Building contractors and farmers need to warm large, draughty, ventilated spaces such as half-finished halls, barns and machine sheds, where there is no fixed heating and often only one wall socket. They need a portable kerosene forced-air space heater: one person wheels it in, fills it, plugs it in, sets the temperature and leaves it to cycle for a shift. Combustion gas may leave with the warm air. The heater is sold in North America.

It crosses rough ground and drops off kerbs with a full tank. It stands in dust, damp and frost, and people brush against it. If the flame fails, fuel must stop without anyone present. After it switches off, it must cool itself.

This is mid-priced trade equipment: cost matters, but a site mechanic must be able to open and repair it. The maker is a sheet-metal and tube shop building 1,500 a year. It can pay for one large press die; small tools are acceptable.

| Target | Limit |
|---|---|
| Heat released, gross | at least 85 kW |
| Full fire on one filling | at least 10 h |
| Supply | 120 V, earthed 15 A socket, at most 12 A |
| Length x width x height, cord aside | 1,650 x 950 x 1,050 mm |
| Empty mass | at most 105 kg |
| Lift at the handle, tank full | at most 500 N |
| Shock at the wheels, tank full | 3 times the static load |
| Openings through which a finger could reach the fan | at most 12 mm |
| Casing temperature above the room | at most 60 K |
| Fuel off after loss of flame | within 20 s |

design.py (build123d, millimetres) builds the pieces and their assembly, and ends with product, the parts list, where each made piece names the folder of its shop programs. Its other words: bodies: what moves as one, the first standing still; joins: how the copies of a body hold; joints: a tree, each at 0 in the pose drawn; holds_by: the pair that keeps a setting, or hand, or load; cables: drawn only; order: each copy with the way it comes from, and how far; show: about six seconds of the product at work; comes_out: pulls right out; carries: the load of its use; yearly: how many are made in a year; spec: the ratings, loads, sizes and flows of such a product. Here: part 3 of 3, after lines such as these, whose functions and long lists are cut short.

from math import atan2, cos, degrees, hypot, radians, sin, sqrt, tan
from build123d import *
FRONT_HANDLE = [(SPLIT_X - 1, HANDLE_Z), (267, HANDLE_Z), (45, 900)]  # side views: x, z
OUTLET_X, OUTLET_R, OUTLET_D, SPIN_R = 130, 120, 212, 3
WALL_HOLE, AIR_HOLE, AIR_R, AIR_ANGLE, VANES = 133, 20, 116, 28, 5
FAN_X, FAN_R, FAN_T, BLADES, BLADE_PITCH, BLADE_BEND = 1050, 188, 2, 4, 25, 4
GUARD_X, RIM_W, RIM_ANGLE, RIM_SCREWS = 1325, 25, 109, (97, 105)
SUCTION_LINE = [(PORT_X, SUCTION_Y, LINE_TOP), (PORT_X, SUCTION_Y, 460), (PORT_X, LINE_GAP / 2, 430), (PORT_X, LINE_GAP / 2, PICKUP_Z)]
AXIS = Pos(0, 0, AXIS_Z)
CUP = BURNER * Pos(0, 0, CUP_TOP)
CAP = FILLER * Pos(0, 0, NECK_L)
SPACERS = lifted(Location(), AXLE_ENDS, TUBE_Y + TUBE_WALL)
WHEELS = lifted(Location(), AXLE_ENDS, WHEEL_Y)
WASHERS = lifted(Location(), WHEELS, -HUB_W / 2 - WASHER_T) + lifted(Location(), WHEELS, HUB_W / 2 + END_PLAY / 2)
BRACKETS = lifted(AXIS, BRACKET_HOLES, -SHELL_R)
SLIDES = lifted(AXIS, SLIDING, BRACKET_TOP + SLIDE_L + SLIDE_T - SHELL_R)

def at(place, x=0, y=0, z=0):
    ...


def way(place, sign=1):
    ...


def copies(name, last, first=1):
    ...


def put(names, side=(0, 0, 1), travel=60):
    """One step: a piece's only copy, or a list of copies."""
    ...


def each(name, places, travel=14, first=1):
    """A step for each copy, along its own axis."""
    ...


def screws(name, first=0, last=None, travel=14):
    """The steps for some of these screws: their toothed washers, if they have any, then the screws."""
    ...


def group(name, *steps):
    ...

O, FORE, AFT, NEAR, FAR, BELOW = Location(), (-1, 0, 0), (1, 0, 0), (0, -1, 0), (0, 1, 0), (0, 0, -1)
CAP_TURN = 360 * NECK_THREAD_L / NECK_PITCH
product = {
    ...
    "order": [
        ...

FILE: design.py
        group("burner", put("Burner body"), put("Earth screw-3", FORE), put("Earth washer-3", AFT), put("Earth terminal-5", AFT), put("Earth nut-3", AFT),
              put("Nozzle adapter", AFT), put("Retaining ring", FORE), put("Nozzle", FORE),
              put("Short nipple", AFT), put("Solenoid valve", AFT), put("Elbow-1", AFT),  # the valve is screwed on while it has room to turn
              put("Spark plug", AFT, 90), put("Photocell bracket", AFT),
              put(copies("Head lock washer", 7, 6), AFT), put(copies("Head screw", 7, 6), AFT), put("Photocell", AFT),
              put("Burner orifice", FORE), put(copies("Head lock washer", VANES), FORE), put(copies("Head screw", VANES), FORE)),
        group("flame tube", put("Combustion chamber"), put("Flame baffle", FORE), put("Outlet cone", FORE)),

        group("chamber", put("Heat deflector"),  # the brackets go into its slots from inside; the tube slides in, and is welded to them through the windows
              *[{"put": [f"Chamber bracket-{k}"], "path": [way(p, -50), [900, 0, 0]]} for k, p in enumerate(BRACKETS, 1)],
              put("@flame tube", FORE, 900), put("Rear wall", AFT), put(copies("Air deflector", VANES), AFT), *screws("Deflector screw"),
              put(copies("Switch spacer", 2), AFT), put("Fan switch", AFT), put(copies("Small screw", 2), AFT),
              put(copies("Switch spacer", 4, 3), AFT), put("Limit switch", AFT), put(copies("Small screw", 4, 3), AFT), put("@burner", AFT, 90),
              *screws("Burner screw", travel=60), put("Ignition boot", AFT)),
        put("@chamber", travel=400), *screws("Chamber screw", 1), *each("Slide bush", SLIDES)[1:], *screws("Sliding screw", 1),
        group("fan", put("Fan"), put("Fan hub", FORE), put(copies("Fan rivet", BLADES), FORE, 20)),
        group("pump", put(["Fuel pump-1", "Pump shaft-1"]), put("Elbow-2", NEAR), put("Straight fitting", BELOW), put("Long nipple", FAR), put("Fuel filter", FAR), put("Elbow-3", FAR)),
        group("drive", put("Motor support"), put(["Motor-1", "Motor shaft-1"], travel=120), put(copies("Motor bolt", 4), BELOW, 25),
              *[{"put": [f"{name}-{k}"], "path": [[0, 0, up], [0, 60 * (-1) ** k, 0], [0, 0, 150]]} for name, up in (("Lock washer", 12), ("Motor nut", 11)) for k in range(1, 5)],
              put("Transformer", BELOW), *screws("Transformer screw"), put(copies("Short bushing", 3, 2), travel=12), put("Strain relief-1", AFT, 25),
              put("Fuse holder", AFT), put(copies("Earth screw", 2), BELOW, 20), put(copies("Earth washer", 2)),
              *[put(name) for name in copies("Earth terminal", 4)], put(copies("Earth nut", 2)), put(copies("Wire connector", 3)),
              group("cover", put("Wiring cover"), put("Short bushing-4", FAR, 12), put("Safety control"), *screws("Control screw")),
              put("@cover", travel=150), *screws("Cover screw"), put("Lower guard", AFT), *screws("Apron screw"),
              put("Pump clamp", AFT), put("@pump", AFT), put("Clamp bolt", NEAR, 25), put("Clamp nut", FAR, 20),
              put("Shaft sleeve", FORE), put("@fan", FORE), put("Set screw", travel=15)),  # the set screw goes in with thread locker
        put("@drive", travel=400), *screws("Support screw"), *screws("Clip screw"),
        group("guard", put("Guard rim"), put("Guard mesh", FORE)), {"put": ["@guard"], "path": [[10, 0, 0], [0, 0, 300]]}, *screws("Guard screw"),
        put("Upper shell", travel=250), *screws("Shell screw"), *screws("Chamber screw", 0, 1), put("Slide bush-1"), *screws("Sliding screw", 0, 1),
        put("Front handle", travel=600), put("Rear handle", AFT, 800), put("Wheel frame", BELOW, 120),
        put(copies("Long bolt", 6), travel=70), put(copies("Short bolt", 4), travel=50), put(copies("Frame nut", 10), BELOW, 260),
        put("Axle", NEAR, 900), *each("Wheel spacer", SPACERS, 160), *each("Wheel washer", WASHERS[:2], 120), *each("Wheel", WHEELS, 120),
        *each("Wheel washer", WASHERS[2:], 30, 3), put(copies("Split pin", 2), travel=35),
        group("cap", put("Fuel cap"), put("Cap gasket", way(CAP, -1), 25)), put("@cap", way(CAP), 40),
        put(["Mains plug-1", "Plug blades-1"]),
    ],
    "show": [
        {"move": {"cap": CAP_TURN}, "seconds": 1},
        {"move": {"cap": 0}, "seconds": 1},
        {"move": {"thermostat": 200}, "seconds": 0.8},
        {"move": {"fan": 3600}, "seconds": 3.2, "steady": True},
    ],
    "carries": [{"on": ["Tank bottom-1"], "newtons": 900}],  # 114 litres of kerosene
    "spec": {
        "volts": 120, "watts": 850, "grams": 91000,
        "hot": {"Combustion chamber-1": 600, "Outlet cone-1": 600, "Flame baffle-1": 750, "Heat deflector-1": 200, "Burner orifice-1": 400,
                "Burner body-1": 110, "Nozzle-1": 90, "Safety control-1": 40},  # estimated
        "loads": [{"on": "Front handle-1", "newtons": 450, "way": [0, 0, 1], "at": [FRONT_HANDLE[-1][0], 0, FRONT_HANDLE[-1][1]]}],
        "flows": [
            {"of": "kerosene", "bar": 6.9, "in": at(Pos(*SUCTION_LINE[-1]), z=60), "out": at(CUP, z=10), "bore": 4},
            {"of": "air", "bar": 0, "in": at(AXIS, GUARD_X - 30, 0, 130), "out": at(AXIS, OUTLET_X + 5), "bore": 9},
        ],
    },
}
